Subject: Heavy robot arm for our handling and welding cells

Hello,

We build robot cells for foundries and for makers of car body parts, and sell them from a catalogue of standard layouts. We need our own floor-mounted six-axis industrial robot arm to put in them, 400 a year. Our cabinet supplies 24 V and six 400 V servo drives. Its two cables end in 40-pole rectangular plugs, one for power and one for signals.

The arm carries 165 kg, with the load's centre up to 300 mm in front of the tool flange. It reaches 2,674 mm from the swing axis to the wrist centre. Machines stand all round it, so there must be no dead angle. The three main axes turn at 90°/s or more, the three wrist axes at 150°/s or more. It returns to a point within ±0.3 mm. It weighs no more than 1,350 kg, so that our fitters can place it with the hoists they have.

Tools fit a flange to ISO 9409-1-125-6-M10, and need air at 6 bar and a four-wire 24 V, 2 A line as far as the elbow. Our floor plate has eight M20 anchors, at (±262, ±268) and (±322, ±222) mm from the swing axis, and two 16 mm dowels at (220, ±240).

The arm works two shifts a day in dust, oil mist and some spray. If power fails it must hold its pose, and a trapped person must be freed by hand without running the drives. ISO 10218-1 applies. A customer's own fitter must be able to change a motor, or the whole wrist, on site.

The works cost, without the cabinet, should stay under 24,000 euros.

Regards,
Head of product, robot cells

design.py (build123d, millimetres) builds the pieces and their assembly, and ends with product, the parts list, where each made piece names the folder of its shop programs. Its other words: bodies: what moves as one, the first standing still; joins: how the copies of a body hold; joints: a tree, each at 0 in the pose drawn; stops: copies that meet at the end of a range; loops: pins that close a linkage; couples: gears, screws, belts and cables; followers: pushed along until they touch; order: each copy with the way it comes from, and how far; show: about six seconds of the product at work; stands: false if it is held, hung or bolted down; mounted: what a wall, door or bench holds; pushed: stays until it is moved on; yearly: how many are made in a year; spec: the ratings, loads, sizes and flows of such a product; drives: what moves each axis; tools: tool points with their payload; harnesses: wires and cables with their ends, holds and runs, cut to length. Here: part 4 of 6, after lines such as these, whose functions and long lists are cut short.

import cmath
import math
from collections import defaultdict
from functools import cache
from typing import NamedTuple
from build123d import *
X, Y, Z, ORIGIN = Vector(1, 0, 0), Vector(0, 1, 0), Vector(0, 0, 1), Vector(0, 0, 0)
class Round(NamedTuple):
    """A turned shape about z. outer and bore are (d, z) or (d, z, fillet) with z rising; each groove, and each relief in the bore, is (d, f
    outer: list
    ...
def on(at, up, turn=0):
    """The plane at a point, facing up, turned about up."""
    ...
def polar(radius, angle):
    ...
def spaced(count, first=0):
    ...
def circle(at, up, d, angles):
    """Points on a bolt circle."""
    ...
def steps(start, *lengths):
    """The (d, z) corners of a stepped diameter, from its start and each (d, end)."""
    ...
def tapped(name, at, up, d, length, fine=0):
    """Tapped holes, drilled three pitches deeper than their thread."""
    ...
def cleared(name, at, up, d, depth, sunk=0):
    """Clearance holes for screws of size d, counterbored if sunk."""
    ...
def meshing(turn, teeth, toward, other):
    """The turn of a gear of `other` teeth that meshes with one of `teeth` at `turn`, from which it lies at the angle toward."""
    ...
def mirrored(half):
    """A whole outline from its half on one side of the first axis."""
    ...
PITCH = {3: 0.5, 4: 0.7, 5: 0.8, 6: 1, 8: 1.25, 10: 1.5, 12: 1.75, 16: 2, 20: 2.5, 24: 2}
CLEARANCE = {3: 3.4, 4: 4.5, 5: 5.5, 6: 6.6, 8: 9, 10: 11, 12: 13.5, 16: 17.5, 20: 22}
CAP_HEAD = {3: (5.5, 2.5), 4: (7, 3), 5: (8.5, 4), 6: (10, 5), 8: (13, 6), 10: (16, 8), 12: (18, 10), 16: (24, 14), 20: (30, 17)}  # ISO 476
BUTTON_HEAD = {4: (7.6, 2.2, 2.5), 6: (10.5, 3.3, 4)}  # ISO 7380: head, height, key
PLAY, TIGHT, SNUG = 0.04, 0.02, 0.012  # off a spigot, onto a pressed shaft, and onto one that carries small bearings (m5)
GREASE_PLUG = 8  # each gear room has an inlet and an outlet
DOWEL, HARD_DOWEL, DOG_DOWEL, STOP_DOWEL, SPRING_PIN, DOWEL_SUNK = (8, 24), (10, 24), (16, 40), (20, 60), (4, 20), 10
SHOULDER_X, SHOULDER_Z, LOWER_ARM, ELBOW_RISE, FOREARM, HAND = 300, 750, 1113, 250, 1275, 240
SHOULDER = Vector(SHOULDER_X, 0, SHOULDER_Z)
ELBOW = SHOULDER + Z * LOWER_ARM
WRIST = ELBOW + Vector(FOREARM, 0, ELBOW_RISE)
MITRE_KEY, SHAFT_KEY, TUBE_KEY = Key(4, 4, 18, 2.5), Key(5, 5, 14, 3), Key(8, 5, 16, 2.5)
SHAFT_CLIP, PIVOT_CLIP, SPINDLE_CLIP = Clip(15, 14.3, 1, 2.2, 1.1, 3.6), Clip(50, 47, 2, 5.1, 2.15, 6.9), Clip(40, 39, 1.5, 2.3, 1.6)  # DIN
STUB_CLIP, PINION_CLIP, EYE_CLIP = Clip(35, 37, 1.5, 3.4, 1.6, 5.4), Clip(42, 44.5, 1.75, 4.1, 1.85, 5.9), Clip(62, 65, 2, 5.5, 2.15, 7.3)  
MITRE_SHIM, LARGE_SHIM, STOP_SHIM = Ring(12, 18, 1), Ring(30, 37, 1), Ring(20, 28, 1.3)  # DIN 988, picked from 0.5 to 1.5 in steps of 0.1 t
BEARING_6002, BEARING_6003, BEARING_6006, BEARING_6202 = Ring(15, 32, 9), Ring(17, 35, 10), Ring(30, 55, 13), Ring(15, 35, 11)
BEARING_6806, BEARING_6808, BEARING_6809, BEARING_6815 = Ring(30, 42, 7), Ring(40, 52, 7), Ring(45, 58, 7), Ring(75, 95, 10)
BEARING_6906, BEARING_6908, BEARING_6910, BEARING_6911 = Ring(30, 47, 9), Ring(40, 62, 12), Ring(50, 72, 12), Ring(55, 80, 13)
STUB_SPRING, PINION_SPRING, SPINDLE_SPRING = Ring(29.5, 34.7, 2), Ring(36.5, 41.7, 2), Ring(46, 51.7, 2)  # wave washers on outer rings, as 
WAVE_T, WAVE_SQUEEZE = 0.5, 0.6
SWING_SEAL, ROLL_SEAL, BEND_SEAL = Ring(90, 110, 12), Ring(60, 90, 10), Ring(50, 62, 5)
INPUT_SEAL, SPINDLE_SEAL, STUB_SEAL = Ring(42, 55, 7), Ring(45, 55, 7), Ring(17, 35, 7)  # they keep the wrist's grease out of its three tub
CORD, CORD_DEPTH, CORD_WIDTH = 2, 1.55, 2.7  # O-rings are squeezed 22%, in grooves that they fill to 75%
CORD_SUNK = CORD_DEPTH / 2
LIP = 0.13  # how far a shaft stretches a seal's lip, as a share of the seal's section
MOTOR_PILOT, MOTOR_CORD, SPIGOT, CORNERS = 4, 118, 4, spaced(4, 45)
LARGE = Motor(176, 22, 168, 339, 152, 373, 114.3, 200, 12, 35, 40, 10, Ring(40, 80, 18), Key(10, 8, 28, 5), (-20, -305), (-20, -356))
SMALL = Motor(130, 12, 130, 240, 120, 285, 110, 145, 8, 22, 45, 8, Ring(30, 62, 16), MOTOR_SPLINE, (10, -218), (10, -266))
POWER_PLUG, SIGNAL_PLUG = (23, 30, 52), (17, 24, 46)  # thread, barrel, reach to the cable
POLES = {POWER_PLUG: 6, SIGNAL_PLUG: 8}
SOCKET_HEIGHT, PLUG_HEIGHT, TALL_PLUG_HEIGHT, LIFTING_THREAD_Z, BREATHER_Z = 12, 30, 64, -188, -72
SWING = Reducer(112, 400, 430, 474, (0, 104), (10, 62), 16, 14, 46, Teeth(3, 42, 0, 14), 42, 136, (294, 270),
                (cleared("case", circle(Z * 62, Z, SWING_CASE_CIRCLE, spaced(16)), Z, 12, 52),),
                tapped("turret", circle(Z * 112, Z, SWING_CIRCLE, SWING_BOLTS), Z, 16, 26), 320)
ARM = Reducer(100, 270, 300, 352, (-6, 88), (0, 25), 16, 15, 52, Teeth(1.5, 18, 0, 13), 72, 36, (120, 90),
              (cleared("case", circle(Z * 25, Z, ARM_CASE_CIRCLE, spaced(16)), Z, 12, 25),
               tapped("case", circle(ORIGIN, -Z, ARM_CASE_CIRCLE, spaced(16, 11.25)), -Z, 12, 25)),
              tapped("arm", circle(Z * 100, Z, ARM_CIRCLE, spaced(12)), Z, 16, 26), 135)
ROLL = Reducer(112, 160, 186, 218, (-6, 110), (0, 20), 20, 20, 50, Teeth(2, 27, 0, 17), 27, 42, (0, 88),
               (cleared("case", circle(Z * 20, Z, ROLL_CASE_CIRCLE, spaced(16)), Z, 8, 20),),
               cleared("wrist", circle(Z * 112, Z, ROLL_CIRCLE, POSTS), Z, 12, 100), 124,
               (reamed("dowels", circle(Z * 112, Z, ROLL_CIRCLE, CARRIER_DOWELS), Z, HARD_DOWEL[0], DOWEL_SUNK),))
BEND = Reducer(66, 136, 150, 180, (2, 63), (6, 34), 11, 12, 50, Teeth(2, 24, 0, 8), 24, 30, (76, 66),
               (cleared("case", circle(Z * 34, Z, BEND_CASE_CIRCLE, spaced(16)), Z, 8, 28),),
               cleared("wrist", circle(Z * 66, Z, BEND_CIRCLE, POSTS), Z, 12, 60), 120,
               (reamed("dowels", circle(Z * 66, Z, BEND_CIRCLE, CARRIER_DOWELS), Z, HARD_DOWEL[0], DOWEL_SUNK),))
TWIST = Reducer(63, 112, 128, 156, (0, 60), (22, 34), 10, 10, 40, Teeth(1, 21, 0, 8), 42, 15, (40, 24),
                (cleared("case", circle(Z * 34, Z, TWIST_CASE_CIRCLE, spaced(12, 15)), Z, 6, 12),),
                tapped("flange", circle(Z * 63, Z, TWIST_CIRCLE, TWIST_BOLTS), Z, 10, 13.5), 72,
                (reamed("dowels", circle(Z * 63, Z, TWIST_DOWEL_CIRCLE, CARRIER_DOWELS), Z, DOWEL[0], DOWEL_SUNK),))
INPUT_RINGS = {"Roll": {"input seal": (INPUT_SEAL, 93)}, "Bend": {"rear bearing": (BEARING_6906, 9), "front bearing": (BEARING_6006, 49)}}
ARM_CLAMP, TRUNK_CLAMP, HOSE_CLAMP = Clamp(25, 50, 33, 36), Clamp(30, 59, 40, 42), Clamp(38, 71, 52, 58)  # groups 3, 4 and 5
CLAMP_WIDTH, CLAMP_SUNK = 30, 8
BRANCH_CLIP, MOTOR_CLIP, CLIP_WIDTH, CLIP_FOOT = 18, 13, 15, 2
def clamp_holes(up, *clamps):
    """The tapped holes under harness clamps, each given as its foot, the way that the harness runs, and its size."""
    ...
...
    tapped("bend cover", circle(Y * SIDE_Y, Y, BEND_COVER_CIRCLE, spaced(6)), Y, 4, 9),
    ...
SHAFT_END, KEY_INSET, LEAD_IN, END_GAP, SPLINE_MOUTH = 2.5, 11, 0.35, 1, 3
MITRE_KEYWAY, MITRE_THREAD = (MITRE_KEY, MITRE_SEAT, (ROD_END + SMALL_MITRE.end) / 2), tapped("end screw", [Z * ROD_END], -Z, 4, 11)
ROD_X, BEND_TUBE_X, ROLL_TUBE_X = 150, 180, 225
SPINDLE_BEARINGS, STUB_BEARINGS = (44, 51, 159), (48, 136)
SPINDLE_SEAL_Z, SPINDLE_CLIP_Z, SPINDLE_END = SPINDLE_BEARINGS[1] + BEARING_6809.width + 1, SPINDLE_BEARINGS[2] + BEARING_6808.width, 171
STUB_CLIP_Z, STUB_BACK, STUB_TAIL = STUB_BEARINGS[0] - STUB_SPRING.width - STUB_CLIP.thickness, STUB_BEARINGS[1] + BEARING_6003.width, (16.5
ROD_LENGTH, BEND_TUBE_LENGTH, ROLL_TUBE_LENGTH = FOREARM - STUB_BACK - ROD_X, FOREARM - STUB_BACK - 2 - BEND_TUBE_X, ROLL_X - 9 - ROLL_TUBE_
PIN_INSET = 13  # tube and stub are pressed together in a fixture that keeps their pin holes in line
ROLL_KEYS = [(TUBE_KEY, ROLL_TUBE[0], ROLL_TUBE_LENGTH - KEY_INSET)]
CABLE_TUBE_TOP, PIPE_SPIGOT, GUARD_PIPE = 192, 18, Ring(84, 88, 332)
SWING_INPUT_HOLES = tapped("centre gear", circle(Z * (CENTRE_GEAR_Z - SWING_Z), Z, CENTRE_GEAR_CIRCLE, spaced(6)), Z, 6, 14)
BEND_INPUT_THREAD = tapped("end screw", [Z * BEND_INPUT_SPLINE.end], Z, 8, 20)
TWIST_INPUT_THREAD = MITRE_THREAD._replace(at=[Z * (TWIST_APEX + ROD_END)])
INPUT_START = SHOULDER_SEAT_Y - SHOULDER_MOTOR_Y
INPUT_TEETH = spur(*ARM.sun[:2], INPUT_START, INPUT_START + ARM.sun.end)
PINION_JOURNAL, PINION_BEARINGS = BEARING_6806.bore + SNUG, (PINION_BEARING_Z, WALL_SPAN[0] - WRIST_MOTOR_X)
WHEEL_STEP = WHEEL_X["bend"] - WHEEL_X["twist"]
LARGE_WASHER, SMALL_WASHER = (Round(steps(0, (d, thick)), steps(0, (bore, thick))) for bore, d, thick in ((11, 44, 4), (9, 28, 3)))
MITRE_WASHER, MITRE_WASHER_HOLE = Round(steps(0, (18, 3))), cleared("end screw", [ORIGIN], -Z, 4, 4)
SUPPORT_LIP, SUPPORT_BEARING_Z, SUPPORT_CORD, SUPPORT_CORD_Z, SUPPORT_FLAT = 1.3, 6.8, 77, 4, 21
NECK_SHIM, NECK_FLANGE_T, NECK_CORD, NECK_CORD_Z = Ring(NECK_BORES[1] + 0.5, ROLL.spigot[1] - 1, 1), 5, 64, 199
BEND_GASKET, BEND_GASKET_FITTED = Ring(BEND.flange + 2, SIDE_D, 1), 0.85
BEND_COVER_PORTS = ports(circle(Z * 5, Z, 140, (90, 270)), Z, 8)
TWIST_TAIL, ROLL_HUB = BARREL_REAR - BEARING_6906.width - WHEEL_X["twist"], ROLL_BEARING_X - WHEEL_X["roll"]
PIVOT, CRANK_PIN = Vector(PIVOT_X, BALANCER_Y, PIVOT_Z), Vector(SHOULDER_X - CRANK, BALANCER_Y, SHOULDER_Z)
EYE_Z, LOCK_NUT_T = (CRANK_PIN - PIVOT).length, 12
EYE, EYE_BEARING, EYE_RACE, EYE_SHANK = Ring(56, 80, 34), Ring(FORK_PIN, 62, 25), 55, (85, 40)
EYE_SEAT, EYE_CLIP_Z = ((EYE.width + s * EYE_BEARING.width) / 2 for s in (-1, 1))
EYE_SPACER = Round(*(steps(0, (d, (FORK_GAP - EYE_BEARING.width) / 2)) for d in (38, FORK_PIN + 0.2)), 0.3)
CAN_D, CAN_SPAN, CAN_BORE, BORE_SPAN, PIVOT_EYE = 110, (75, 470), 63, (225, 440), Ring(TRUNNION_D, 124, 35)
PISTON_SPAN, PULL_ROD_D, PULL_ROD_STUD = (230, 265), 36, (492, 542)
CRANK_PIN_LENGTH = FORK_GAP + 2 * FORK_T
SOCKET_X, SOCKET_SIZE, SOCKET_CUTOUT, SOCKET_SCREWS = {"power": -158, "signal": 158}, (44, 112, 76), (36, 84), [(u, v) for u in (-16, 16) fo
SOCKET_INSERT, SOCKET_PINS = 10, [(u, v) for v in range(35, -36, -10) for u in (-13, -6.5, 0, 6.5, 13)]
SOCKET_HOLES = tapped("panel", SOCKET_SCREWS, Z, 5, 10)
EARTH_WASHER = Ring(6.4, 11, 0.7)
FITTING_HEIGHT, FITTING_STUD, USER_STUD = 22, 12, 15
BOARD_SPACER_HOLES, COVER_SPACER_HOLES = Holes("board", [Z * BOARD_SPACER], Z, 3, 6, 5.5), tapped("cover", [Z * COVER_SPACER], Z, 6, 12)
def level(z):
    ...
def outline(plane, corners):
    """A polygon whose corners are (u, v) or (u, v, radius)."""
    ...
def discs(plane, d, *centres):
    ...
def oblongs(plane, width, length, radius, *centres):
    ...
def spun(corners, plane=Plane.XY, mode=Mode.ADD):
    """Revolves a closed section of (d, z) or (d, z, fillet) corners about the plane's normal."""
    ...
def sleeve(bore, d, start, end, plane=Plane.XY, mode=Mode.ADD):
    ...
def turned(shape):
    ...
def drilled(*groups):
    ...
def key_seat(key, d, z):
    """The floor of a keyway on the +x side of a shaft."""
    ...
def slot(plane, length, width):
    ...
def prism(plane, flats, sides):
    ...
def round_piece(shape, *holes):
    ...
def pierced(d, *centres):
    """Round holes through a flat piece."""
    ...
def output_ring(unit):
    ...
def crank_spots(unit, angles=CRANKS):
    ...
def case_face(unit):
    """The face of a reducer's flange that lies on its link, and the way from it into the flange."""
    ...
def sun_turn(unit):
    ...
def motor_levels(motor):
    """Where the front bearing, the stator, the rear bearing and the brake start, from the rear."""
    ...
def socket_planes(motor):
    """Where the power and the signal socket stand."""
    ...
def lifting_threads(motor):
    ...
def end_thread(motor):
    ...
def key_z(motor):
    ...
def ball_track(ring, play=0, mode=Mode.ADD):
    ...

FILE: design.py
def outer_ring(ring):
    with BuildPart() as outer:
        turned(Round(steps(0, (ring.d, ring.width)), steps(0, (0.3 * ring.bore + 0.7 * ring.d, ring.width)), 0.4))
        ball_track(ring, 0.1, Mode.SUBTRACT)
    return outer.part


def lip_seal(ring, grip=0):
    """A radial shaft seal that is open toward z = 0, with its lip at its free size."""
    section = [(1, 0), (1, 1), (0.15, 1), (0.1, 0.6), (-LIP, 0.3), (-LIP, 0.2), (0.15, 0.05), (0.45, 0.05), (0.45, 0.6), (0.7, 0.6), (0.7, 0)]
    with BuildPart() as seal:
        spun([(ring.bore + u * (ring.d + grip - ring.bore), v * ring.width) for u, v in section])
    return seal.part


def closed_ring(ring, play=0):
    """A shielded bearing, with the recess between its rings."""
    bore, d, width = ring
    with BuildPart() as piece:
        turned(Round(steps(0, (d - play, width)), steps(0, (bore + play, width)), 0.4))
        for z in (0, 0.85 * width):
            sleeve(0.7 * bore + 0.3 * d, 0.3 * bore + 0.7 * d, z, z + 0.15 * width, mode=Mode.SUBTRACT)
    return piece.part


def o_ring(bore):
    with BuildPart() as ring:
        Torus((bore + CORD) / 2, CORD / 2)
    return ring.part


def make_gear_cover_seal():
    """An O-ring, stretched round the tilt body's rim."""
    inset = GEAR_COVER_WALL + CORD_DEPTH - CORD / 2
    path = oblongs(Plane.XY, *(size - 2 * inset for size in CHEEK_SIZE), CHEEK_R - inset).wire()
    with BuildPart() as ring:
        sweep(discs(Plane(path @ 0, z_dir=path % 0), CORD), path)
    return ring.part


def retaining_ring(clip):
    """An open ring; a circlip has a lug with a hole for the pliers at each end."""
    way = 1 if clip.root < clip.d else -1
    gap = (0.06 if way > 0 else 0.15) * clip.d
    with BuildPart() as ring:
        sleeve(*sorted((clip.root, clip.root + 2 * way * clip.rim)), 0, clip.thickness)
        extrude(outline(Plane.XY, mirrored([(0, gap), (-clip.d, gap)])), clip.thickness, mode=Mode.SUBTRACT)
        if clip.lug:
            lugs = [polar(clip.root / 2 + way * (clip.lug / 2 + 0.1), 180 + s * math.degrees((2 * gap + clip.lug) / min(clip.root, clip.root + way * clip.lug))) for s in (-1, 1)]
            extrude(discs(Plane.XY, clip.lug, *lugs), clip.thickness)
            pierced(0.4 * clip.lug, *lugs)
    return ring.part


def wave_washer(ring):
    """Three waves, at their free height."""
    rise = ring.width + WAVE_SQUEEZE - WAVE_T
    rims = [Edge.make_spline([(*polar(d / 2, a), (rise + polar(rise, 3 * a)[1] - WAVE_SQUEEZE) / 2) for a in spaced(24)], periodic=True) for d in ring[:2]]
    with BuildPart() as washer:
        add(Solid.extrude(Face.make_surface_from_curves(*rims), Z * WAVE_T))
    return washer.part


def make_spring_pin():
    d, length = SPRING_PIN
    with BuildPart() as pin:
        turned(Round(steps(-length / 2, (d + 2 * TIGHT, length / 2)), steps(-length / 2, (0.6 * d, length / 2)), 0.2))
        Box(d, 0.3, length, align=(Align.MIN, Align.CENTER, Align.CENTER), mode=Mode.SUBTRACT)
    return pin.part


def parallel_key(key):
    with BuildPart() as piece:
        extrude(slot(Plane.XY, key.length - TIGHT, key.width - TIGHT), key.height)
    return piece.part


def cap_screw(d, length):
    head, key = CAP_HEAD[d]
    with BuildPart() as screw:
        spun([(0, -length), (d - 1, -length), (d, 0.5 - length), (d, 0), (head, 0), (head, 0.9 * d), (head - 0.18 * d, d), (0, d)])
        extrude(prism(level(d), key, 6), -0.55 * d, mode=Mode.SUBTRACT)
    return screw.part


def button_screw(d, length):
    head, high, key = BUTTON_HEAD[d]
    with BuildPart() as screw:
        spun([(0, -length), (d - 1, -length), (d, 0.5 - length), (d, 0), (head, 0), (head, 0.15 * high), (0.9 * head, 0.4 * high), (0.5 * head, high), (0, high)])
        extrude(prism(level(high), key, 6), -0.6 * high, mode=Mode.SUBTRACT)
    return screw.part


def hexagon_fitting(d, length, flats, high, bore=0, holes=None):
    """A plug, spacer or hose fitting: a hexagon on z = 0 over a threaded stud."""
    with BuildPart() as fitting:
        extrude(prism(Plane.XY, flats, 6), high)
        turned(Round(steps(-length, (d, 1)), chamfer=0.4))
        if bore:
            Hole(bore / 2)
        if holes:
            drilled(holes)
    return fitting.part


def make_grease_plug():
    with BuildPart() as plug:
        turned(Round(steps(-GREASE_PLUG, (GREASE_PLUG, 0))))
        extrude(prism(Plane.XY, 4, 6), -4, mode=Mode.SUBTRACT)
    return plug.part


def make_thumb_screw():
    return round_piece(Round(steps(-20, (4, 0), (16, 3.5))))


def make_grommet():
    return round_piece(Round(steps(-15, (24.4, 0), (32, 4)), steps(-15, (12, 4))))


def make_pipe_boot():
    with BuildPart() as boot:
        spun([(GUARD_PIPE.bore + 0.4, -12), (GUARD_PIPE.bore + 0.4, 0), (GUARD_PIPE.d + 4, 0), (GUARD_PIPE.d + 4, 3), (44, 20), (40, 20), (40, 17), (76, 3), (76, -12)])
    return boot.part


def dowel(size, over=0):
    return round_piece(Round(steps(0, (size[0] + over, size[1])), chamfer=0.8))


def buffer(d, height):
    with BuildPart() as pad:
        spun([(0, -13), *steps(-13, (8, 0)), (d, 0), (d - 2, height, 3), (0, height)])
    return pad.part


def make_eye_outer_ring():
    with BuildPart() as ring:
        turned(Round(steps(0, (EYE_BEARING.d, EYE_BEARING.width)), steps(0, (EYE_RACE - 4, EYE_BEARING.width))))
        with Locations(Z * (EYE_BEARING.width / 2)):
            Sphere(EYE_RACE / 2 + PLAY, mode=Mode.SUBTRACT)
    return ring.part


def make_eye_inner_ring():
    """With its two rows of rollers and their seals as one belt."""
    with BuildPart() as ring:
        with Locations(Z * (EYE_BEARING.width / 2)):
            Sphere(EYE_RACE / 2)
        sleeve(EYE_BEARING.bore + 4, EYE_BEARING.d, 1.5, EYE_BEARING.width - 1.5, mode=Mode.INTERSECT)
        turned(Round(steps(0, (EYE_SPACER.outer[0][0], EYE_BEARING.width)), steps(0, (EYE_BEARING.bore, EYE_BEARING.width))))
    return ring.part


def make_earth_lock_washer():
    with BuildPart() as washer:
        sleeve(*EARTH_WASHER[:2], 0, EARTH_WASHER.width)
        with PolarLocations(EARTH_WASHER.d / 2, 8):
            Box(2.4, 1.5, 2, mode=Mode.SUBTRACT)
    return washer.part


def make_lock_nut():
    with BuildPart() as nut:
        extrude(prism(Plane.XY, 36, 6), LOCK_NUT_T)
        Hole(12)
    return nut.part


def harness_clamp(size):
    """The two halves of a DIN 3015 clamp, drawn shut; the harness runs along x."""
    (bore, length, centres, height), half = size, CLAMP_WIDTH / 2
    with BuildPart() as clamp:
        extrude(oblongs(Plane.XY, CLAMP_WIDTH, length, 5), height)
        spun([(0, -half), (bore + 3, -half), (bore, 3 - half), (bore, half - 3), (bore + 3, half), (0, half)], on(Z * (height / 2), X), Mode.SUBTRACT)
        drilled(cleared("screws", [(0, s * centres / 2, height) for s in (-1, 1)], Z, 6, height, CLAMP_SUNK))
    return clamp.part


def cable_clip(bore):
    """A lined P-clip whose screw stands at the origin; the cable runs along x."""
    centre = (bore / 2 + CLIP_WIDTH - 4, bore / 2 + 2)
    with BuildPart() as clip:
        extrude(discs(Plane.YZ, bore + 3.8, centre), CLIP_WIDTH / 2, both=True)
        extrude(outline(Plane.YZ, [(-9, 0), (centre[0], 0), (centre[0], CLIP_FOOT + 0.5), (centre[0] - 6, CLIP_FOOT), (-9, CLIP_FOOT)]), CLIP_WIDTH / 2, both=True)
        extrude(discs(Plane.YZ, bore, centre), CLIP_WIDTH, both=True, mode=Mode.SUBTRACT)
        Hole(4.2)
    return clip.part


def panel_socket(pins):
    """A rectangular connector's housing with a pin or a socket insert; it hangs below z = 0, and its insert reaches up through the panel."""
    width, length, height = SOCKET_SIZE
    with BuildPart() as socket:
        extrude(oblongs(Plane.XY, width, length, 4), -height)
        extrude(oblongs(Plane.XY, SOCKET_CUTOUT[0] - 1, SOCKET_CUTOUT[1] - 1, 3), SOCKET_INSERT)
        extrude(oblongs(level(-height), *SOCKET_CUTOUT, 3), 16, mode=Mode.SUBTRACT)
        if pins:
            extrude(discs(level(16 - height), 2.5, *SOCKET_PINS), -11)
        else:
            extrude(oblongs(level(-height), SOCKET_CUTOUT[0] - 4, SOCKET_CUTOUT[1] - 4, 2), 16)
            extrude(discs(level(-height), 2.5, *SOCKET_PINS), 12, mode=Mode.SUBTRACT)
        drilled(SOCKET_HOLES)
    return socket.part


def make_zone_switch():
    length, width, height = SWITCH_SIZE
    with BuildPart() as switch:
        extrude(oblongs(Plane.XY, length, width, 3, (length / 2, 0)), SWITCH_BODY)
        extrude(oblongs(Plane.XY, 60, width, 3, (30, 0)), height)
        extrude(discs(on(Z * SWITCH_BARREL[2], -X), SWITCH_BARREL[0]), SWITCH_BARREL[1])
        extrude(discs(Plane.XY, CLEARANCE[5], *SWITCH_SCREWS), height, mode=Mode.SUBTRACT)
    return switch.part


# ---------------------------------------------------------------- list of pieces

GREY, IRON, GEAR_STEEL, ALLOY, ALUMINIUM = "#8b8b85 paint", "ductile iron", "case-hardening steel 16MnCr5", "alloy steel 42CrMo4", "aluminium 6061-T6"
MADE = [(IRON, GREY, ["Base", "Turret", "Balancer bracket", "Lower arm", "Elbow housing", "Forearm", "Wrist housing", "Tilt body"]),
        (GEAR_STEEL, "steel", ["Centre gear", "Swing pinion", "Input gear", "Roll pinion", "Bend pinion", "Twist pinion", "Roll wheel", "Bend wheel", "Twist wheel",
                               "Train gear", "Idler gear", "Large mitre gear", "Small mitre gear", "Bend spindle"]),
        (ALLOY, "steel", ["Roll shaft", "Bend shaft", "Twist shaft", "Twist stub", "Cross shaft", "Idler pin", "Neck sleeve", "Wrist trunnion", "Support sleeve", "Bearing sleeve"]),
        (ALLOY, "nickel", ["Tool flange", "Pivot shaft", "Pivot head", "Crank pin", "Rod eye"]),
        ("steel C45", "blackened steel", ["Cable tube", "Large end washer", "Small end washer", "Mitre washer", "Eye spacer"]),
        ("structural steel S355", GREY, ["Stop pin", "Elbow dog", "Pivot spacer", "Zone cam"]),
        ("mild steel S235", GREY, ["Connector panel", "Service plate", "Hose bracket", "Cable cover", "Harness carrier"]),
        (ALUMINIUM, GREY, ["Motor plate", "Gear cover", "Bend cover", "Hub cover", "User box", "Switch bar", "Panel lid", "Guard pipe"]),
        (ALUMINIUM, "aluminium", ["Flange cap"]),
        ("steel DC01", "steel", ["Neck shim"]),
        ("TPU", "grey rubber", ["Dog buffer"]),
        ("rubber NBR", "black rubber", ["Bend gasket"]),
        ("foam", "black rubber", ["Panel gasket", "Lid gasket"]),
        ("FR4", "green plastic", ["Encoder board", "Brake board"])]
PIECES = {name: {"folder": name.lower().replace(" ", "_"), "material": material, "finish": finish} for material, finish, names in MADE for name in names}


def female(*groups):
    return [{"male": False, "d": h.d, "pitch": h.pitch, "from": p, "to": p - h.up * h.tap} for h in groups if h.tap for p in h.at]


def male(d, length, plane=Plane.XY, pitch=0):
    return [{"male": True, "d": d, "pitch": pitch or PITCH[d], "from": plane.origin, "to": plane.origin - plane.z_dir * length}]


def bought(piece, name, finish="steel", material="steel", **more):
    PIECES[piece] = {"bought": name, "finish": finish, "material": material, **{key: value for key, value in more.items() if value}}


def bought_o_ring(piece, bore):
    bought(piece, f"ORING {bore}x{CORD}", "black rubber", "rubber NBR")


INPUT_THREADS = {"Swing": [SWING_INPUT_HOLES], "Bend": [BEND_INPUT_THREAD], "Twist": [TWIST_INPUT_THREAD]}
for size, unit, rating in (("Swing", SWING, "hollow, 4000 Nm"), ("Arm", ARM, "4400 Nm"), ("Roll", ROLL, "hollow, 1080 Nm"), ("Bend", BEND, "950 Nm"), ("Twist", TWIST, "490 Nm")):
    name = f"cycloidal reducer {unit.flange} mm, ratio {unit.ratio:g}, {rating}"
    bought(f"{size} reducer case", name, GREY, threads=female(*unit.case_holes))
    bought(f"{size} reducer carrier", name, GREY, threads=female(unit.carrier_holes))
    bought(f"{size} reducer seal", name, "grey rubber", "rubber NBR")
    bought_o_ring(f"{size} case O-ring", unit.body)
    bought_o_ring(f"{size} carrier O-ring", unit.cord)
    for part in ("crank", "disc", "bearing") + ("input",) * (unit is not ARM):
        bought(f"{size} reducer {part}", name, threads=female(*INPUT_THREADS.get(size, ())) * (part == "input"))
    for part in INPUT_RINGS.get(size, ()):
        bought(f"{size} reducer {part}", name, *("black rubber", "rubber NBR") * ("seal" in part))
for size, motor, rating, grams in (("Large", LARGE, "5 kW 24 Nm, 32 Nm at standstill, to 4000 rpm,", (6000, 700, 9500, 7000, 3000)),
                                   ("Small", SMALL, "2 kW 9.5 Nm, to 5000 rpm, splined shaft,", (2700, 500, 3300, 2200, 1000))):
    name = f"AC servo motor 400 V {rating} with 24 V brake and absolute encoder"
    sockets = [male(plug[0], -SOCKET_HEIGHT, plane, 1) for plug, plane in zip((POWER_PLUG, SIGNAL_PLUG), socket_planes(motor))]
    bought(f"{size} motor frame", name, GREY, "aluminium", grams=grams[0], threads=sockets[0] + female(*lifting_threads(motor)) * (motor is LARGE))
    bought(f"{size} motor cap", name, GREY, "aluminium", grams=grams[1], threads=sockets[1])
    bought(f"{size} motor stator", name, "copper", grams=grams[2])
    bought(f"{size} motor rotor", name, grams=grams[3], threads=female(end_thread(motor)))
    bought(f"{size} motor brake", name, "blackened steel", grams=grams[4])
    bought(f"{size} motor encoder", name, "black plastic", "aluminium", grams=150)
    bought(f"{size} motor bearing", name)
    bought(f"{size} motor seal", name, "black rubber", "rubber FKM")
for piece, plug in (("Power plug", POWER_PLUG), ("Signal plug", SIGNAL_PLUG), ("Tall power plug", POWER_PLUG), ("Tall signal plug", SIGNAL_PLUG)):
    bought(piece, f"angled M{plug[0]} servo plug, {POLES[plug]} poles", "nickel", "zinc", grams=5 * plug[0], threads=[{**male(plug[0], -SOCKET_HEIGHT, pitch=1)[0], "male": False}])
for piece, key in (("Large motor key", LARGE.drive), ("Tube key", TUBE_KEY), ("Shaft key", SHAFT_KEY), ("Mitre key", MITRE_KEY)):
    bought(piece, "parallel key DIN 6885-{} A {}x{}x{}, C45+C".format(3 if key is TUBE_KEY else 1, *key))
for number, ring in ((6002, BEARING_6002), (6003, BEARING_6003), (6202, BEARING_6202), (6806, BEARING_6806), (6808, BEARING_6808), (6809, BEARING_6809), (6815, BEARING_6815),
                     (6906, BEARING_6906), (6908, BEARING_6908), (6910, BEARING_6910), (6911, BEARING_6911)):
    for part in ("inner", "outer") + ("cage",) * (ring is BEARING_6003):
        bought(f"Bearing {number} {part}", "deep groove ball bearing {} {}x{}x{}, sealed, C3".format(number, *ring))
for part in ("inner", "outer"):
    bought(f"Bearing 2206 {part}", "sealed spherical roller bearing BS2-2206 {}x{}x{}, with grease holes".format(*EYE_BEARING))
for piece, ring in (("Stub wave washer", STUB_SPRING), ("Pinion wave washer", PINION_SPRING), ("Spindle wave washer", SPINDLE_SPRING)):
    bought(piece, f"wave spring washer {ring.bore}x{ring.d}x{WAVE_T}, {ring.width + WAVE_SQUEEZE:g} high", "blackened steel", "spring steel", flexible=True)
for piece, ring in (("Tube seal", SWING_SEAL), ("Forearm seal", ROLL_SEAL), ("Trunnion seal", BEND_SEAL), ("Spindle seal", SPINDLE_SEAL), ("Stub seal", STUB_SEAL)):
    bought(piece, "radial shaft seal DIN 3760 {}x{}x{} NBR".format(*ring), "black rubber", "rubber NBR")
for piece, d in (("Motor O-ring", MOTOR_CORD), ("Tube O-ring", SWING_SEAL.bore), ("Trunnion O-ring", CARTRIDGE_D), ("Support O-ring", SUPPORT_CORD), ("Neck O-ring", NECK_CORD)):
    bought_o_ring(piece, d)
CLIPS = {"Shaft circlip": SHAFT_CLIP, "Pivot circlip": PIVOT_CLIP, "Spindle snap ring": SPINDLE_CLIP, "Stub circlip": STUB_CLIP, "Pinion circlip": PINION_CLIP, "Eye circlip": EYE_CLIP}
for piece, clip in CLIPS.items():
    kind = "circlip DIN 472" if clip.root > clip.d else "circlip DIN 471" if clip.lug else "snap ring clip SW"
    bought(piece, f"{kind} {clip.d}x{clip.thickness}", "blackened steel", "spring steel", flexible=True)
for piece, ring in (("Small shim", MITRE_SHIM), ("Large shim", LARGE_SHIM), ("Stop shim", STOP_SHIM)):
    bought(piece, "shim washer DIN 988 {}x{}x{}".format(*ring))
CLAMPS = {TRUNK_CLAMP: "Harness clamp", ARM_CLAMP: "Arm clamp", HOSE_CLAMP: "Hose clamp"}
for size, piece in CLAMPS.items():
    bought(piece, f"clamp DIN 3015, {size.bore} mm", "grey plastic", "PP")
for piece, d in (("Branch clip", BRANCH_CLIP), ("Motor clip", MOTOR_CLIP)):
    bought(piece, f"lined cable clip DIN 3016, {d} mm", "zinc steel")
BALANCER = f"nitrogen counterbalance cylinder, a pulling gas spring {CAN_BORE}/{PULL_ROD_D}, stroke 180, 125 bar, 26 kN, with gauge, charging valve and burst disc"
bought("Balancer cylinder", BALANCER, GREY, grams=19000)
bought("Balancer rod", BALANCER, "chrome", grams=2900, threads=male(24, PULL_ROD_STUD[1] - PULL_ROD_STUD[0], level(PULL_ROD_STUD[1])))
bought("Gear cover seal", f"O-ring NBR 190 x {CORD}, as fitted", "black rubber", "rubber NBR")
bought("Panel spacer", "spacer washer {}x{}x{}".format(*PANEL_SPACER), "zinc steel")
DOWELS = {DOWEL: "Dowel", HARD_DOWEL: "Hard dowel", DOG_DOWEL: "Dog dowel", STOP_DOWEL: "Stop dowel"}
for size in (HARD_DOWEL, DOG_DOWEL, STOP_DOWEL):
    bought(DOWELS[size], "hardened dowel pin DIN 6325 {} m6 x {}".format(*size))
bought("Spring pin", "slotted pin ISO 8752 {}x{}".format(*SPRING_PIN), "blackened steel", "spring steel")
bought("Lock nut", "thin hexagon nut DIN 439 M24x2", threads=female(tapped("rod", [Z * LOCK_NUT_T], Z, 24, LOCK_NUT_T)))
bought("Earth lock washer", "toothed lock washer DIN 6797 A 6.4", "zinc steel")
bought("Buffer", "polyurethane buffer {}x{} with M8 stud".format(*BUFFER), "grey rubber", "TPU", threads=male(8, 13))
bought("Grease plug", "socket screw plug M8 with a sealing coat", "zinc steel", threads=male(GREASE_PLUG, GREASE_PLUG))
bought("Grease nipple", "grease nipple M10x1 with cap", "zinc steel", threads=male(10, 14, pitch=1))
bought("Thumb screw", "knurled thumb screw DIN 653 M4x20", "zinc steel", threads=male(4, 20))
bought("Breather", "breather plug M8", "zinc steel", threads=male(8, 8))
bought("Grommet", "slit cable grommet for a 24 mm hole", "black rubber", "rubber NBR")
bought("Pipe boot", f"slit conical cable grommet for an {GUARD_PIPE.bore} mm hole", "black rubber", "rubber NBR")
bought("Side plug", "screw plug M16", "zinc steel", threads=male(16, 11))
bought("Air fitting", f"push-in bulkhead fitting M{AIR_THREAD}x{AIR_PITCH} for 6 mm hose", "nickel", "brass", threads=male(AIR_THREAD, FITTING_STUD, pitch=AIR_PITCH))
bought("User socket", "panel socket M12, 4 poles with spring terminals, M16x1.5 thread", "nickel", "brass", threads=male(16, USER_STUD, pitch=USER_BOX_HOLES[1].pitch))
bought("Board spacer", "hexagon spacer M3x8 male-female", "nickel", "brass", threads=male(3, PANEL_T) + female(BOARD_SPACER_HOLES))
bought("Cover spacer", "hexagon spacer M6x45 male-female", "zinc steel", threads=male(6, 10) + female(COVER_SPACER_HOLES))
bought("Panel socket", "heavy-duty connector, 40 pins, 500 V 16 A, in its housing", GREY, "aluminium", grams=520, threads=female(SOCKET_HOLES))
bought("Signal socket", "heavy-duty connector, 40 female contacts, in its screening housing", GREY, "aluminium", grams=520, threads=female(SOCKET_HOLES))

bought("Zone switch", "inductive proximity switch 40x40x118, 24 V, with lead", "#6f6f6b plastic", "PBT-GF30", grams=230)
PIECES["Dowel"] = {"bought": "ISO2338 {}x{}".format(*DOWEL)}

# ---------------------------------------------------------------- assembly: each copy's place and body, in the order of fitting
# Cap screws are class 12.9, tightened to torque on degreased faces; all but the earth and thumb screws get thread locker.

PLACES, BODIES = defaultdict(list), defaultdict(list)
JOINS, JOINTS, COUPLES, MOTORS, PLUGS, HOLDS = [], [], [], {}, {}, {}
AT_SHOULDER, AT_ELBOW, AT_WRIST = Plane(SHOULDER, X, Z), Plane(ELBOW, X, Z), Plane(WRIST, X, Z)
FOREARM_AXIS = on(ELBOW + Z * ELBOW_RISE, X)


def toward(plane, way):
    """A direction of a plane's own, in the product's frame."""
    return plane.from_local_coords(way) - plane.origin


def twisted(plane, angle):
    return Plane(plane.origin, toward(plane, polar(1, angle)), plane.z_dir)


def copy_of(piece, body, place):
    PLACES[piece].append(place.location)
    BODIES[body].append(f"{piece}-{len(PLACES[piece])}")
    return BODIES[body][-1]


def pressed(*pairs):
    JOINS.extend([a, b, "press"] for a, b in pairs)


def hinge(name, parent, body, plane, **more):
    JOINTS.append({"name": name, "type": "hinge", "on": parent, "moves": body, "at": plane.origin, "axis": plane.z_dir, **more})


def geared(body, parent, plane, drive, ratio, between, **more):
    """A body that turns on a hinge of its own name, and follows another joint."""
    hinge(body, parent, body, plane)
    COUPLES.append({"follows": body, "drive": drive, "ratio": ratio, "between": between, **more})


class Bench:
    """The steps in which the robot, or a group of it, is put together."""

    def __init__(self, name=""):
        self.name, self.steps = name, []

    def fit(self, copies, way, travel=120):
        self.steps.append({"put": copies, **({} if not self.steps else {"path": way} if isinstance(way, list) else {"from": way, "travel": travel})})

    def put(self, piece, body, place, way=None, travel=120):
        """One copy, which comes from along its own z unless a way or a path is given."""
        copy = copy_of(piece, body, place)
        self.fit([copy], place.z_dir if way is None else way, travel)
        return copy

    def group(self, bench, way, travel=150):
        self.steps.append({"group": bench.name, "steps": bench.steps})
        self.fit(["@" + bench.name], way, travel)

    def into(self, piece, body, holes, frame=Plane.XY, grip=0, path=None):
        """A copy in each of the holes, standing grip above its mouth."""
        up = toward(frame, holes.up)
        copies = [copy_of(piece, body, on(frame.from_local_coords(p) + up * grip, up)) for p in holes.at]
        self.fit(copies, path or up, max(grip, 0) + holes.depth + 5)
        return copies

    def screws(self, body, holes, frame, grip, length, standard="ISO4762", path=None):
        piece = f"{'Screw' if standard == 'ISO4762' else 'Button screw'} M{holes.d}x{length}"
        PIECES[piece] = {"bought": f"{standard} M{holes.d}x{length}", "finish": "zinc steel"}
        return self.into(piece, body, holes, frame, grip, path)

    def bearing(self, number, inner_body, outer_body, place, way, cage_body=None):
        rings = [copy_of(f"Bearing {number} {part}", body, place) for part, body in (("inner", inner_body), ("outer", outer_body), ("cage", cage_body)) if body]
        self.fit(rings, way, 160)
        return rings

    def key(self, piece, key, d, z, body, shaft, out=None):
        """A key in a shaft's keyway; inside a housing it is lifted, then taken along the path out."""
        return self.put(piece, body, Plane(shaft.location * key_seat(key, d, z).location), out and [shaft.x_dir * (key.depth + 0.3), *out], 15)

    def mitre(self, body, apex):
        """A small mitre gear with its shim, key, washer and end screw."""
        out, thick = -apex.z_dir, MITRE_WASHER.outer[-1][1]
        self.put("Small shim", body, apex.offset(SMALL_MITRE.end), out)
        self.key("Mitre key", *MITRE_KEYWAY, body, apex, [out * 40])
        gear = self.put("Small mitre gear", body, apex, out)
        self.put("Mitre washer", body, apex.offset(SMALL_MITRE.start - thick), out)
        self.screws(body, MITRE_THREAD, apex, thick + END_GAP, 12)
        return gear

    def circlip(self, piece, body, place, shaft, way=None):
        JOINS.append([self.put(piece, body, place, way, 40), shaft, "snap"])

    def earth(self, body, holes, frame):
        """A toothed washer and a screw, with room between them for a ring lug. Gives the end of the earth wire."""
        self.into("Earth lock washer", body, holes, frame)
        screw, up = self.screws(body, holes, frame, EARTH_WASHER.width + 1, 8, "ISO7380")[0], toward(frame, holes.up)
        return {"on": screw, "by": "ring M6", "at": frame.from_local_coords(holes.at[0]) + up * EARTH_WASHER.width, "row": up}

    def clamp(self, name, body, frame, up, clamp, thread=12):
        """A harness clamp with the longest screws that go no further than thread into their holes."""
        at, way, size = frame.from_local_coords(clamp[0]), *clamp[1:]
        grip = size.height - CLAMP_SUNK
        HOLDS[name] = {"by": self.put(CLAMPS[size], body, Plane(at, way, up), travel=30), "at": at + up * (size.height / 2), "along": way}
        self.screws(body, clamp_holes(up, clamp), frame, grip, (grip + thread) // 5 * 5)

    def dowels(self, body, holes, frame, into, sunk=DOWEL_SUNK, path=None):
        piece = next(name for (d, _), name in DOWELS.items() if d == round(holes.d))
        pressed(*((pin, into) for pin in self.into(piece, body, holes, frame, -sunk, path)))

    def clip(self, name, piece, bore, body, frame, holes, way):
        place = Plane(frame.from_local_coords(holes.at[0]), way, toward(frame, holes.up))
        HOLDS[name] = {"by": self.put(piece, body, place, travel=30), "at": place.from_local_coords((0, bore / 2 + CLIP_WIDTH - 4, bore / 2 + 2)), "along": way}
        self.screws(body, holes, frame, CLIP_FOOT, 10)


def reducer(axis, size, unit, plane, case_body, carrier_body, input_body=None, turn=0):
    """A reducer with its O-rings and dowels, and the hinges of its cranks and discs. Gives its bench, its first crank and its input."""
    bench, (rear, first, second, front), (face, way) = Bench(f"{axis} reducer"), unit.levels, case_face(unit)
    parts = [copy_of(f"{size} reducer case", case_body, plane), copy_of(f"{size} reducer carrier", carrier_body, plane),
             *(copy_of(f"{size} reducer bearing", case_body, plane.offset(z)) for z in (rear + 3, front)),
             copy_of(f"{size} reducer seal", case_body, plane.offset(unit.case_span[1] - output_ring(unit).width))]
    cranks = [Plane(plane.location * Pos(*spot)) for spot in crank_spots(unit)]
    for k, place in enumerate(cranks, 1):
        parts.append(copy_of(f"{size} reducer crank", f"{axis} crank {k}", place))
    crank, joint = parts[-3], next(joint for joint in JOINTS if joint["name"] == axis)
    for k, (throw, z, place) in enumerate(((unit.throw, first, Pos(unit.throw, 0, first)), (-unit.throw, second, Pos(-unit.throw, 0, second + unit.disc) * Rot(0, 180, 0))), 1):
        parts.append(copy_of(f"{size} reducer disc", f"{axis} disc {k}", Plane(plane.location * place)))
        geared(f"{axis} disc {k}", f"{axis} crank 1", Plane(cranks[0].location * Pos(throw, 0, z + unit.disc / 2)), f"{axis} crank 1", -1, [parts[-1], crank], unit=True)
        JOINTS[-1]["range"] = [unit.pins * end for end in joint["range"]]
    for k, place in enumerate(cranks, 1):
        pair = [BODIES[f"{axis} crank {k}"][0], parts[-1]] if k > 1 else [parts[-1], parts[0]] if joint["moves"] == case_body else [crank, parts[1]]
        geared(f"{axis} crank {k}", carrier_body, place.offset(first), *((f"{axis} crank 1", 1) if k > 1 else (axis, -unit.pins)), pair, unit=True)
    parts += [copy_of(f"{size} reducer {part}", input_body if "bearing" in part else carrier_body, plane.offset(z)) for part, (_, z) in INPUT_RINGS.get(size, {}).items()]
    if input_body:
        parts.append(copy_of(f"{size} reducer input", input_body, twisted(plane, turn)))
    bench.fit(parts, None)
    bench.put(f"{size} case O-ring", case_body, plane.offset(face + way * CORD_SUNK), plane.z_dir * -way)
    bench.put(f"{size} carrier O-ring", carrier_body, plane.offset(unit.length - CORD_SUNK))
    for holes in unit.dowels:
        bench.dowels(carrier_body, holes, plane, parts[1])
    return bench, crank, parts[-1]


def fit_motor(axis, motor, plane, body, pinion, turn, plug_ways, bearing_bodies=()):
    """A servo with its pinion, unless that is in the elbow already, screwed onto the robot and plugged. Gives the pinion."""
    size, bench, rotor, shaft = "Large" if motor is LARGE else "Small", Bench(f"{axis} motor"), f"{axis} rotor", twisted(plane, turn)
    front, _, rear, brake = motor_levels(motor)
    parts = {part: copy_of(f"{size} motor {part}", body, plane.offset(z))
             for part, z in (("frame", 0), ("cap", 0), ("stator", 0), ("brake", 0), ("encoder", brake))}
    parts["seal"] = copy_of(f"{size} motor seal", body, -plane.offset(MOTOR_PILOT))
    bearings = [copy_of(f"{size} motor bearing", owner, plane.offset(z)) for z, owner in zip((front, rear), (*bearing_bodies, body, body))]
    MOTORS[axis] = [parts["stator"], copy_of(f"{size} motor rotor", rotor, shaft)]
    bench.fit([*parts.values(), *bearings, MOTORS[axis][1]], None)
    bench.put("Motor O-ring", body, plane.offset(-CORD_SUNK))
    if motor is LARGE:
        bench.key("Large motor key", motor.drive, motor.shaft, key_z(motor), rotor, shaft)
    gear = f"{pinion}-1" if axis in LONG_PINIONS else bench.put(pinion, rotor, shaft)
    if pinion == "Input gear":
        bench.screws(rotor, end_thread(motor), plane, INPUT_TEETH.end - motor.shaft_length, 55)
    elif axis not in LONG_PINIONS:
        bench.put(f"{size} end washer", rotor, plane.offset(motor.shaft_length + END_GAP))
        bench.screws(rotor, end_thread(motor), plane, (LARGE_WASHER if motor is LARGE else SMALL_WASHER).outer[-1][1] + END_GAP, 20)
    robot.group(bench, -plane.z_dir)
    robot.screws(body, tapped("motor", circle(ORIGIN, Z, motor.circle, CORNERS), -Z, motor.screw, 20), plane, motor.flange, motor.flange + 18)
    for kind, part, plug, socket, way in zip(("power", "signal"), ("frame", "cap"), (POWER_PLUG, SIGNAL_PLUG), socket_planes(motor), plug_ways):
        place = Plane(plane.from_local_coords(socket.origin), way, plane.x_dir)
        piece, height = (f"Tall {kind} plug", TALL_PLUG_HEIGHT) if axis in ("elbow", "bend", "twist") else (f"{kind.title()} plug", PLUG_HEIGHT)
        PLUGS[f"{axis} {kind}"] = {"on": parts[part], "drawn": robot.put(piece, body, place, travel=40), "by": f"M{plug[0]} {POLES[plug]}", "keyed": "by a numbered sleeve",
                                   "at": place.from_local_coords((plug[2], 0, height)), "out": place.x_dir}
    return gear


robot = Bench()

# Base and axis 1
robot.put("Base", "base", Plane.XY)
robot.into("Grease plug", "base", BASE_HOLES["fixture"])
robot.into("Grease plug", "base", BASE_HOLES["grease"])
base_earth = robot.earth("base", BASE_HOLES["earth"], Plane.XY)
robot.into("Side plug", "base", BASE_HOLES["side plug"])
robot.put("Switch bar", "base", on(SWITCH_BAR_AT, Z))
robot.screws("base", BASE_HOLES["switch bar"], Plane.XY, 24, 35)
robot.put("Zone switch", "base", SWITCH_AT)
robot.screws("base", SWITCH_BAR_HOLES[1], on(SWITCH_BAR_AT, Z), SWITCH_BODY, 40)
stop, bench = twisted(STOP_AT, STOP_LEAN), Bench("stop pin")
stop_pin = bench.put("Stop pin", "stop pin", stop)
for place in (-stop, stop.offset(STOP_T)):
    bench.put("Stop shim", "stop pin", place)
robot.group(bench, stop.x_dir, 200)
robot.dowels("base", BASE_HOLES["stop pivot"], Plane.XY, "Base-1", STOP_DOWEL[1])
hinge("stop pin", "base", "stop pin", stop.offset(STOP_T / 2), range=[-2 * STOP_LEAN, 0])
robot.put("Tube O-ring", "base", level(GREASE_FLOOR - CORD_SUNK))
robot.put("Cable tube", "base", level(GREASE_FLOOR))
robot.screws("base", BASE_HOLES["tube"], Plane.XY, TUBE_FLANGE, 16)
hinge("swing", "base", "turret", level(SKIRT_BOTTOM), range=[-180, 180])
bench, crank, shaft = reducer("swing", "Swing", SWING, level(SWING_Z), "base", "turret", "swing input")
robot.group(bench, Z, 220)
geared("swing input", "turret", level(SKIRT_BOTTOM), "swing crank 1", -SWING.planet / SWING.sun.count, [shaft, crank], unit=True)
robot.screws("base", BASE_HOLES["reducer"], Plane.XY, SWING.case_holes[0].depth, 70)
wheel = robot.put("Centre gear", "swing input", level(CENTRE_GEAR_Z))
robot.screws("swing input", SWING_INPUT_HOLES, level(SWING_Z), 13, 25)
bench = Bench("turret")
pressed((bench.put("Turret", "turret", Plane.XY), bench.put("Tube seal", "turret", level(GEAR_ROOF), -Z)))
bench.put("Zone cam", "turret", on(Z * SKIRT_BOTTOM, Z, CAM_ANGLE), -Z)
bench.screws("turret", TURRET_HOLES["cam"], Plane.XY, 33, 45)
robot.group(bench, Z, 200)
robot.screws("turret", SWING.carrier_holes, level(SWING_Z), 48, 70)
pipe = level(GREASE_FLOOR + CABLE_TUBE_TOP)
JOINS.append([robot.put("Guard pipe", "base", pipe, [Z * (PIPE_SPIGOT + 2), X * -120, Z * 600]), "Cable tube-1", "glue"])
pressed((robot.put("Pipe boot", "base", pipe.offset(GUARD_PIPE.width), [Z * 13, X * -120, Z * 300]), "Guard pipe-1"))
robot.into("Grease plug", "turret", TURRET_HOLES["grease"])
robot.into("Grease plug", "turret", TURRET_HOLES["shoulder grease"])
for holes in BUFFER_HOLES:
    robot.into("Buffer", "turret", holes)
robot.screws("turret", TURRET_HOLES["apron"], Plane.XY, 0, 10)
robot.clamp("axis head", "turret", Plane.XY, -X, HIGH_CLAMP)
for name, clamp in zip(("table", "turret"), TURRET_CLAMPS):
    robot.clamp(name, "turret", Plane.XY, Z, clamp)
plane = Plane((0, SWING_MOTOR_Y, SWING_MOTOR_Z), -X, -Z)
gear = fit_motor("swing", LARGE, plane, "turret", "Swing pinion", 180 / SWING_PINION.count, (Y, Y))
geared("swing rotor", "turret", plane, "swing input", CENTRE_GEAR.count / SWING_PINION.count, [gear, wheel])

# Axes 2 and 3
hinge("shoulder", "turret", "arm", on(SHOULDER + Y * DRUM_FAR, Y), range=[-60, 75])
hinge("elbow", "arm", "forearm", on(ELBOW + Y * (HEAD_Y - ARM.length / 2), -Y), range=[-80, 140])
shoulder_unit, elbow_unit = on(SHOULDER + Y * SHOULDER_SEAT_Y, Y), on(ELBOW + Y * ELBOW_SEAT_Y, Y)
bench, shoulder_crank, _ = reducer("shoulder", "Arm", ARM, shoulder_unit, "turret", "arm")
robot.group(bench, Y, 220)
robot.screws("turret", TURRET_HOLES["reducer"], Plane.XY, ARM.flange_span[1], 40)
# The balancer's rod eye is pinned into the arm's fork on the press, with the near cheek on the anvil, before the arm is hoisted on.
can = Plane(PIVOT, Y.cross(CRANK_PIN - PIVOT), CRANK_PIN - PIVOT)
eye, eye_at = Bench("rod eye"), Plane(CRANK_PIN - Y * (EYE.width / 2), can.z_dir, Y)
shell = eye.put("Rod eye", "rod", eye_at)
eye_ring, _ = eye.bearing(2206, "arm", "rod", eye_at.offset(EYE_SEAT), Y)
eye.circlip("Eye circlip", "rod", eye_at.offset(EYE_CLIP_Z), shell)
for way in (-Y, Y):
    eye.put("Eye spacer", "arm", on(CRANK_PIN + way * (EYE_BEARING.width / 2), way))
bench = Bench("lower arm")
bench.put("Lower arm", "arm", AT_SHOULDER)
bench.group(eye, -X)
pin = bench.put("Crank pin", "arm", on(CRANK_PIN + Y * (CRANK_PIN_LENGTH / 2), -Y), Y)
pressed((pin, eye_ring), (pin, "Lower arm-1"))
bench.screws("arm", ARM_HOLES["pin keeper"], AT_SHOULDER, 6, 16)
robot.group(bench, Y, 300)
robot.screws("arm", ARM.carrier_holes, shoulder_unit, HUB_WALL, 50)
bench = Bench("elbow")
bench.put("Elbow housing", "forearm", AT_ELBOW)
for name in ("grease", "outlet"):
    bench.into("Grease plug", "forearm", ELBOW_HOLES[name], AT_ELBOW)
elbow_reducer, elbow_crank, _ = reducer("elbow", "Arm", ARM, elbow_unit, "forearm", "arm")
bench.group(elbow_reducer, Y)
bench.screws("forearm", ELBOW_HOLES["reducer"]._replace(d=12, depth=65), AT_ELBOW, -1, 65)
bench.screws("forearm", ELBOW_HOLES["reducer front"], AT_ELBOW, ARM.flange_span[1], 40)
dog = Plane(AT_ELBOW.location * DOG_AT.location)
bench.dowels("forearm", ELBOW_HOLES["dog dowels"], AT_ELBOW, "Elbow housing-1", DOG_DOWEL[1] / 2)
bench.put("Elbow dog", "forearm", dog)
bench.screws("forearm", ELBOW_HOLES["dog"], AT_ELBOW, DOG_FOOT[1], 60, path=[Y * 140])
for s in (-1, 1):
    pad = Plane(dog.from_local_coords((DOG_NOSE + DOG_BUFFER[0] / 2, s * DOG_HEAD, DOG_CHIN + DOG_BUFFER[1] / 2)), dog.x_dir, dog.y_dir * s)
    JOINS.append([bench.put("Dog buffer", "forearm", pad), "Elbow dog-1", "glue"])
robot.group(bench, -Y)
robot.screws("arm", ARM.carrier_holes, elbow_unit, HUB_WALL, 50)
for axis, plane, body, crank, ways in (("shoulder", shoulder_unit, "turret", shoulder_crank, (Y, Y + Z)), ("elbow", elbow_unit, "forearm", elbow_crank, (Y * 0.9 - Z, Y * 0.15 - Z))):
    gear = fit_motor(axis, LARGE, twisted(plane.offset(-INPUT_START), 180), body, "Input gear", sun_turn(ARM) - 180, ways)
    geared(f"{axis} rotor", body, plane.offset(-INPUT_START), axis, ARM.ratio, [gear, crank])
    robot.clip(f"{axis} motor", "Motor clip", MOTOR_CLIP, body, twisted(plane.offset(-INPUT_START), 180), lifting_threads(LARGE)[0], Y)
robot.into("Breather", "forearm", lifting_threads(LARGE)[1], twisted(elbow_unit.offset(-INPUT_START), 180))
for centre in (SHOULDER, ELBOW):
    robot.put("Hub cover", "arm", on(centre + Y * (ARM_OUTER - HUB_COVER[1]), Y))
robot.screws("arm", ARM_HOLES["hub covers"], AT_SHOULDER, 4.5, 12)
for name, clamp in zip(("arm foot", "arm waist", "arm neck"), ARM_CLAMPS):
    robot.clamp(name, "arm", AT_SHOULDER, Y, clamp)
arm_earth = robot.earth("arm", ARM_HOLES["earth"], AT_SHOULDER)

# Forearm. The pinions' rooms leave no land for an O-ring at its root and at the motor plate: these two faces get flange sealant, which isn't drawn
bench, nose_flange = Bench("forearm"), FOREARM_AXIS.offset(ROLL_X)
pressed((bench.put("Forearm", "forearm", FOREARM_AXIS), bench.put("Forearm seal", "forearm", -FOREARM_AXIS.offset(ROLL_SEAL_X), X)))
for name in ("inlet", "outlet"):
    bench.into("Grease plug", "forearm", FOREARM_HOLES[name], FOREARM_AXIS)
robot.group(bench, X)
robot.screws("forearm", FOREARM_HOLES["elbow"], FOREARM_AXIS, BARREL_FRONT - BARREL_REAR - ROOT_SUNK, 80)

# Wheels and long pinions get their bearings under the press, and are pushed into the elbow by hand, each pinion before the next wheel.
TURNS, wheels = {"roll": 0, "bend": 4.5 * 360 / LARGE_MITRE.count, "twist": 0}, {}
MOTOR_TURNS = {"roll": -90, "bend": 180, "twist": 180}
MOTOR_SEATS = {axis: on(FOREARM_AXIS.from_local_coords((*MOTOR_SPOTS[axis], WRIST_MOTOR_X)), X, turn) for axis, turn in MOTOR_TURNS.items()}
PINION_TURNS = {axis: meshing(TURNS[axis], wheel_count, MOTOR_ANGLES[axis], pinion_count) - MOTOR_TURNS[axis] for axis, (pinion_count, wheel_count) in WRIST_STAGES.items()}
for axis, bearings in (("roll", [(6815, "forearm", WHEEL_STEP), (6911, "forearm", ROLL_HUB)]),
                       ("bend", [(6908, "roll shaft", WHEEL_STEP), (6908, "roll shaft", WHEEL_STEP + BEARING_6908.width)]),
                       ("twist", [(6906, "bend shaft", WHEEL_STEP), (6906, "forearm", TWIST_TAIL)])):
    bench, place = Bench(f"{axis} wheel"), twisted(FOREARM_AXIS, TURNS[axis]).offset(WHEEL_X[axis])
    wheels[axis] = bench.put(f"{axis.title()} wheel", f"{axis} shaft", place)
    if axis == "twist":
        bench.put("Large shim", "twist shaft", place.offset(TWIST_TAIL + BEARING_6906.width), -X)
    for number, outer_body, z in bearings:
        pressed((bench.bearing(number, f"{axis} shaft", outer_body, place.offset(z), X if z > 0 else -X)[0], wheels[axis]))
    robot.group(bench, -X)
    if axis in LONG_PINIONS:
        bench, place = Bench(f"{axis} pinion"), twisted(MOTOR_SEATS[axis], PINION_TURNS[axis])
        gear = bench.put(f"{axis.title()} pinion", f"{axis} rotor", place)
        pressed(*((bench.bearing(6806, f"{axis} rotor", "forearm", place.offset(z), way)[0], gear) for z, way in zip(PINION_BEARINGS, (-X, X))))
        robot.group(bench, -X)
HOLDS["user way"] = {"by": robot.put("Grommet", "forearm", on(ELBOW + USER_WAY, -X), [X * -25, Y * -120]), "at": ELBOW + USER_WAY + X * 6, "along": X}
pressed((HOLDS["user way"]["by"], "Elbow housing-1"))
robot.dowels("forearm", ELBOW_HOLES["dowels"], AT_ELBOW, "Elbow housing-1", 13)
robot.put("Motor plate", "forearm", FOREARM_AXIS.offset(WRIST_MOTOR_X), [X * -20, Z * 320])
robot.screws("forearm", ELBOW_HOLES["plate"], AT_ELBOW, PLATE_T - 9, 45)
for axis in LONG_PINIONS:
    robot.put("Pinion wave washer", "forearm", MOTOR_SEATS[axis].offset(PINION_CLIP_Z + PINION_CLIP.thickness), -X)
    robot.circlip("Pinion circlip", "forearm", MOTOR_SEATS[axis].offset(PINION_CLIP_Z), "Motor plate-1", -X)

# The wrist is built as a unit, and comes off by the roll reducer's sixteen screws: housing, roll reducer and the three long shafts
hinge("roll", "forearm", "wrist", nose_flange.offset(ROLL.length / 2), range=[-360, 360])
hinge("bend", "wrist", "hand", on(WRIST, Y), range=[-125, 125])
twist_unit = Plane(WRIST + X * TWIST_X, -Y, X)
hinge("twist", "hand", "flange", twist_unit.offset(TWIST.length / 2), range=[-360, 360])
SHAFTS = {axis: twisted(FOREARM_AXIS, TURNS[axis]).offset(x) for axis, x in (("roll", ROLL_TUBE_X), ("bend", BEND_TUBE_X), ("twist", ROD_X))}
wrist = Bench("wrist")
wrist.put("Wrist housing", "wrist", AT_WRIST)
for name in ("inlet", "outlet"):
    wrist.into("Grease plug", "wrist", WRIST_HOLES[name], AT_WRIST)

# Wrist: the neck's cartridge is pressed together on the bench, and goes into the housing from behind by hand, gears first
neck, spindle, stub = on(WRIST, -X), *(Plane(WRIST, SHAFTS[axis].x_dir, -X) for axis in ("bend", "twist"))
cartridge, bench = Bench("neck cartridge"), Bench("bend spindle")
pressed((cartridge.put("Neck sleeve", "wrist", neck), cartridge.put("Spindle seal", "wrist", neck.offset(SPINDLE_SEAL_Z), X)))
bend_mitre = bench.put("Bend spindle", "bend shaft", spindle)
pressed(*((bench.bearing(6809, "bend shaft", "wrist", neck.offset(z), -X)[0], bend_mitre) for z in SPINDLE_BEARINGS[:2]))
cartridge.group(bench, X)
cartridge.put("Spindle wave washer", "wrist", neck.offset(SPINDLE_BEARINGS[2] - SPINDLE_SPRING.width))
pressed((cartridge.bearing(6808, "bend shaft", "wrist", neck.offset(SPINDLE_BEARINGS[2]), -X)[0], bend_mitre))
cartridge.circlip("Spindle snap ring", "bend shaft", neck.offset(SPINDLE_CLIP_Z), bend_mitre)
bench = Bench("twist shaft")
shaft = bench.put("Twist stub", "twist shaft", stub)
for z, way, cage in zip(STUB_BEARINGS, (X, -X), ("stub cage", "twist shaft")):
    pressed((bench.bearing(6003, "twist shaft", "bend shaft", neck.offset(z), way, cage)[0], shaft))
tube = bench.put("Twist shaft", "twist shaft", SHAFTS["twist"], -X)

pressed((tube, shaft), (bench.put("Spring pin", "twist shaft", Plane(stub.offset(STUB_BACK + PIN_INSET).origin, X, stub.x_dir)), shaft))
cartridge.group(bench, X, FOREARM)
cartridge.put("Stub wave washer", "bend shaft", neck.offset(STUB_CLIP_Z + STUB_CLIP.thickness), X)
cartridge.circlip("Stub circlip", "bend shaft", neck.offset(STUB_CLIP_Z), bend_mitre, X)
pressed((cartridge.put("Stub seal", "bend shaft", neck.offset(STUB_CLIP_Z - STUB_SEAL.width), X), bend_mitre))
twist_mitre = cartridge.mitre("twist shaft", stub)
cartridge.put("Neck shim", "wrist", neck.offset(-NECK_X), X, 220)
cartridge.put("Neck O-ring", "wrist", neck.offset(NECK_CORD_Z + CORD_WIDTH / 2), X, 220)
wrist.group(cartridge, -X, 220)
wrist.screws("wrist", WRIST_HOLES["neck sleeve"], AT_WRIST, NECK_SHIM.width + NECK_FLANGE_T, 16)
bench, crank, roll_input = reducer("roll", "Roll", ROLL, nose_flange, "forearm", "wrist", "roll shaft")
tube = Bench("roll shaft")
pressed((tube.put("Roll shaft", "roll shaft", SHAFTS["roll"]), roll_input))
tube.key("Tube key", *ROLL_KEYS[0], "roll shaft", SHAFTS["roll"])
bench.group(tube, -X)
wrist.group(bench, -X, ROD_LENGTH)
geared("roll shaft", "forearm", FOREARM_AXIS.offset(ROLL_BEARING_X), "roll", ROLL.ratio, [roll_input, crank], unit=True)
wrist.screws("wrist", WRIST_HOLES["roll carrier"], AT_WRIST, ROLL.length - ROLL.levels[0], 110)
wrist.put("Bend shaft", "bend shaft", SHAFTS["bend"], -X, FOREARM)

# Wrist: tilt body and bend reducer
tilt_body = wrist.put("Tilt body", "hand", AT_WRIST, X, 260)
for name in ("inlet", "outlet", "grease"):
    wrist.into("Grease plug", "hand", TILT_HOLES[name], AT_WRIST)
bend_unit = Plane(AT_WRIST.location * BEND_AT.location)
bench, crank, shaft = reducer("bend", "Bend", BEND, bend_unit, "hand", "wrist", "bend input", -BEND_TURN)
apex = Plane(WRIST, -X, Y)
bench.put("Large shim", "bend input", apex.offset(LARGE_MITRE.end), -Y)
gear = bench.put("Large mitre gear", "bend input", apex, -Y)
bench.put("Small end washer", "bend input", apex.offset(LARGE_MITRE.start), -Y)
bench.screws("bend input", BEND_INPUT_THREAD, bend_unit, SMALL_WASHER.outer[-1][1] + END_GAP, 20)
geared("bend input", "wrist", bend_unit.offset(BEND.levels[0]), "bend crank 1", -BEND.planet / BEND.sun.count, [shaft, crank], unit=True)
geared("bend shaft", "wrist", on(WRIST - X * SPINDLE_BEARINGS[1], X), "bend input", -1, [bend_mitre, gear])
wrist.group(bench, Y)
wrist.screws("wrist", WRIST_HOLES["bend carrier"], AT_WRIST, BEND.length - BEND.levels[0], 70)
wrist.screws("hand", TILT_HOLES["bend case"], AT_WRIST, BEND.case_holes[0].depth, 40)
wrist.put("Bend gasket", "hand", on(WRIST + Y * SIDE_Y, Y))
cover = on(WRIST + Y * (SIDE_Y + BEND_GASKET_FITTED), Y)
wrist.put("Bend cover", "hand", cover)
wrist.screws("hand", TILT_HOLES["bend cover"], AT_WRIST, 5 + BEND_GASKET_FITTED, 12, "ISO7380")
wrist.into("Grease plug", "hand", BEND_COVER_PORTS, cover)
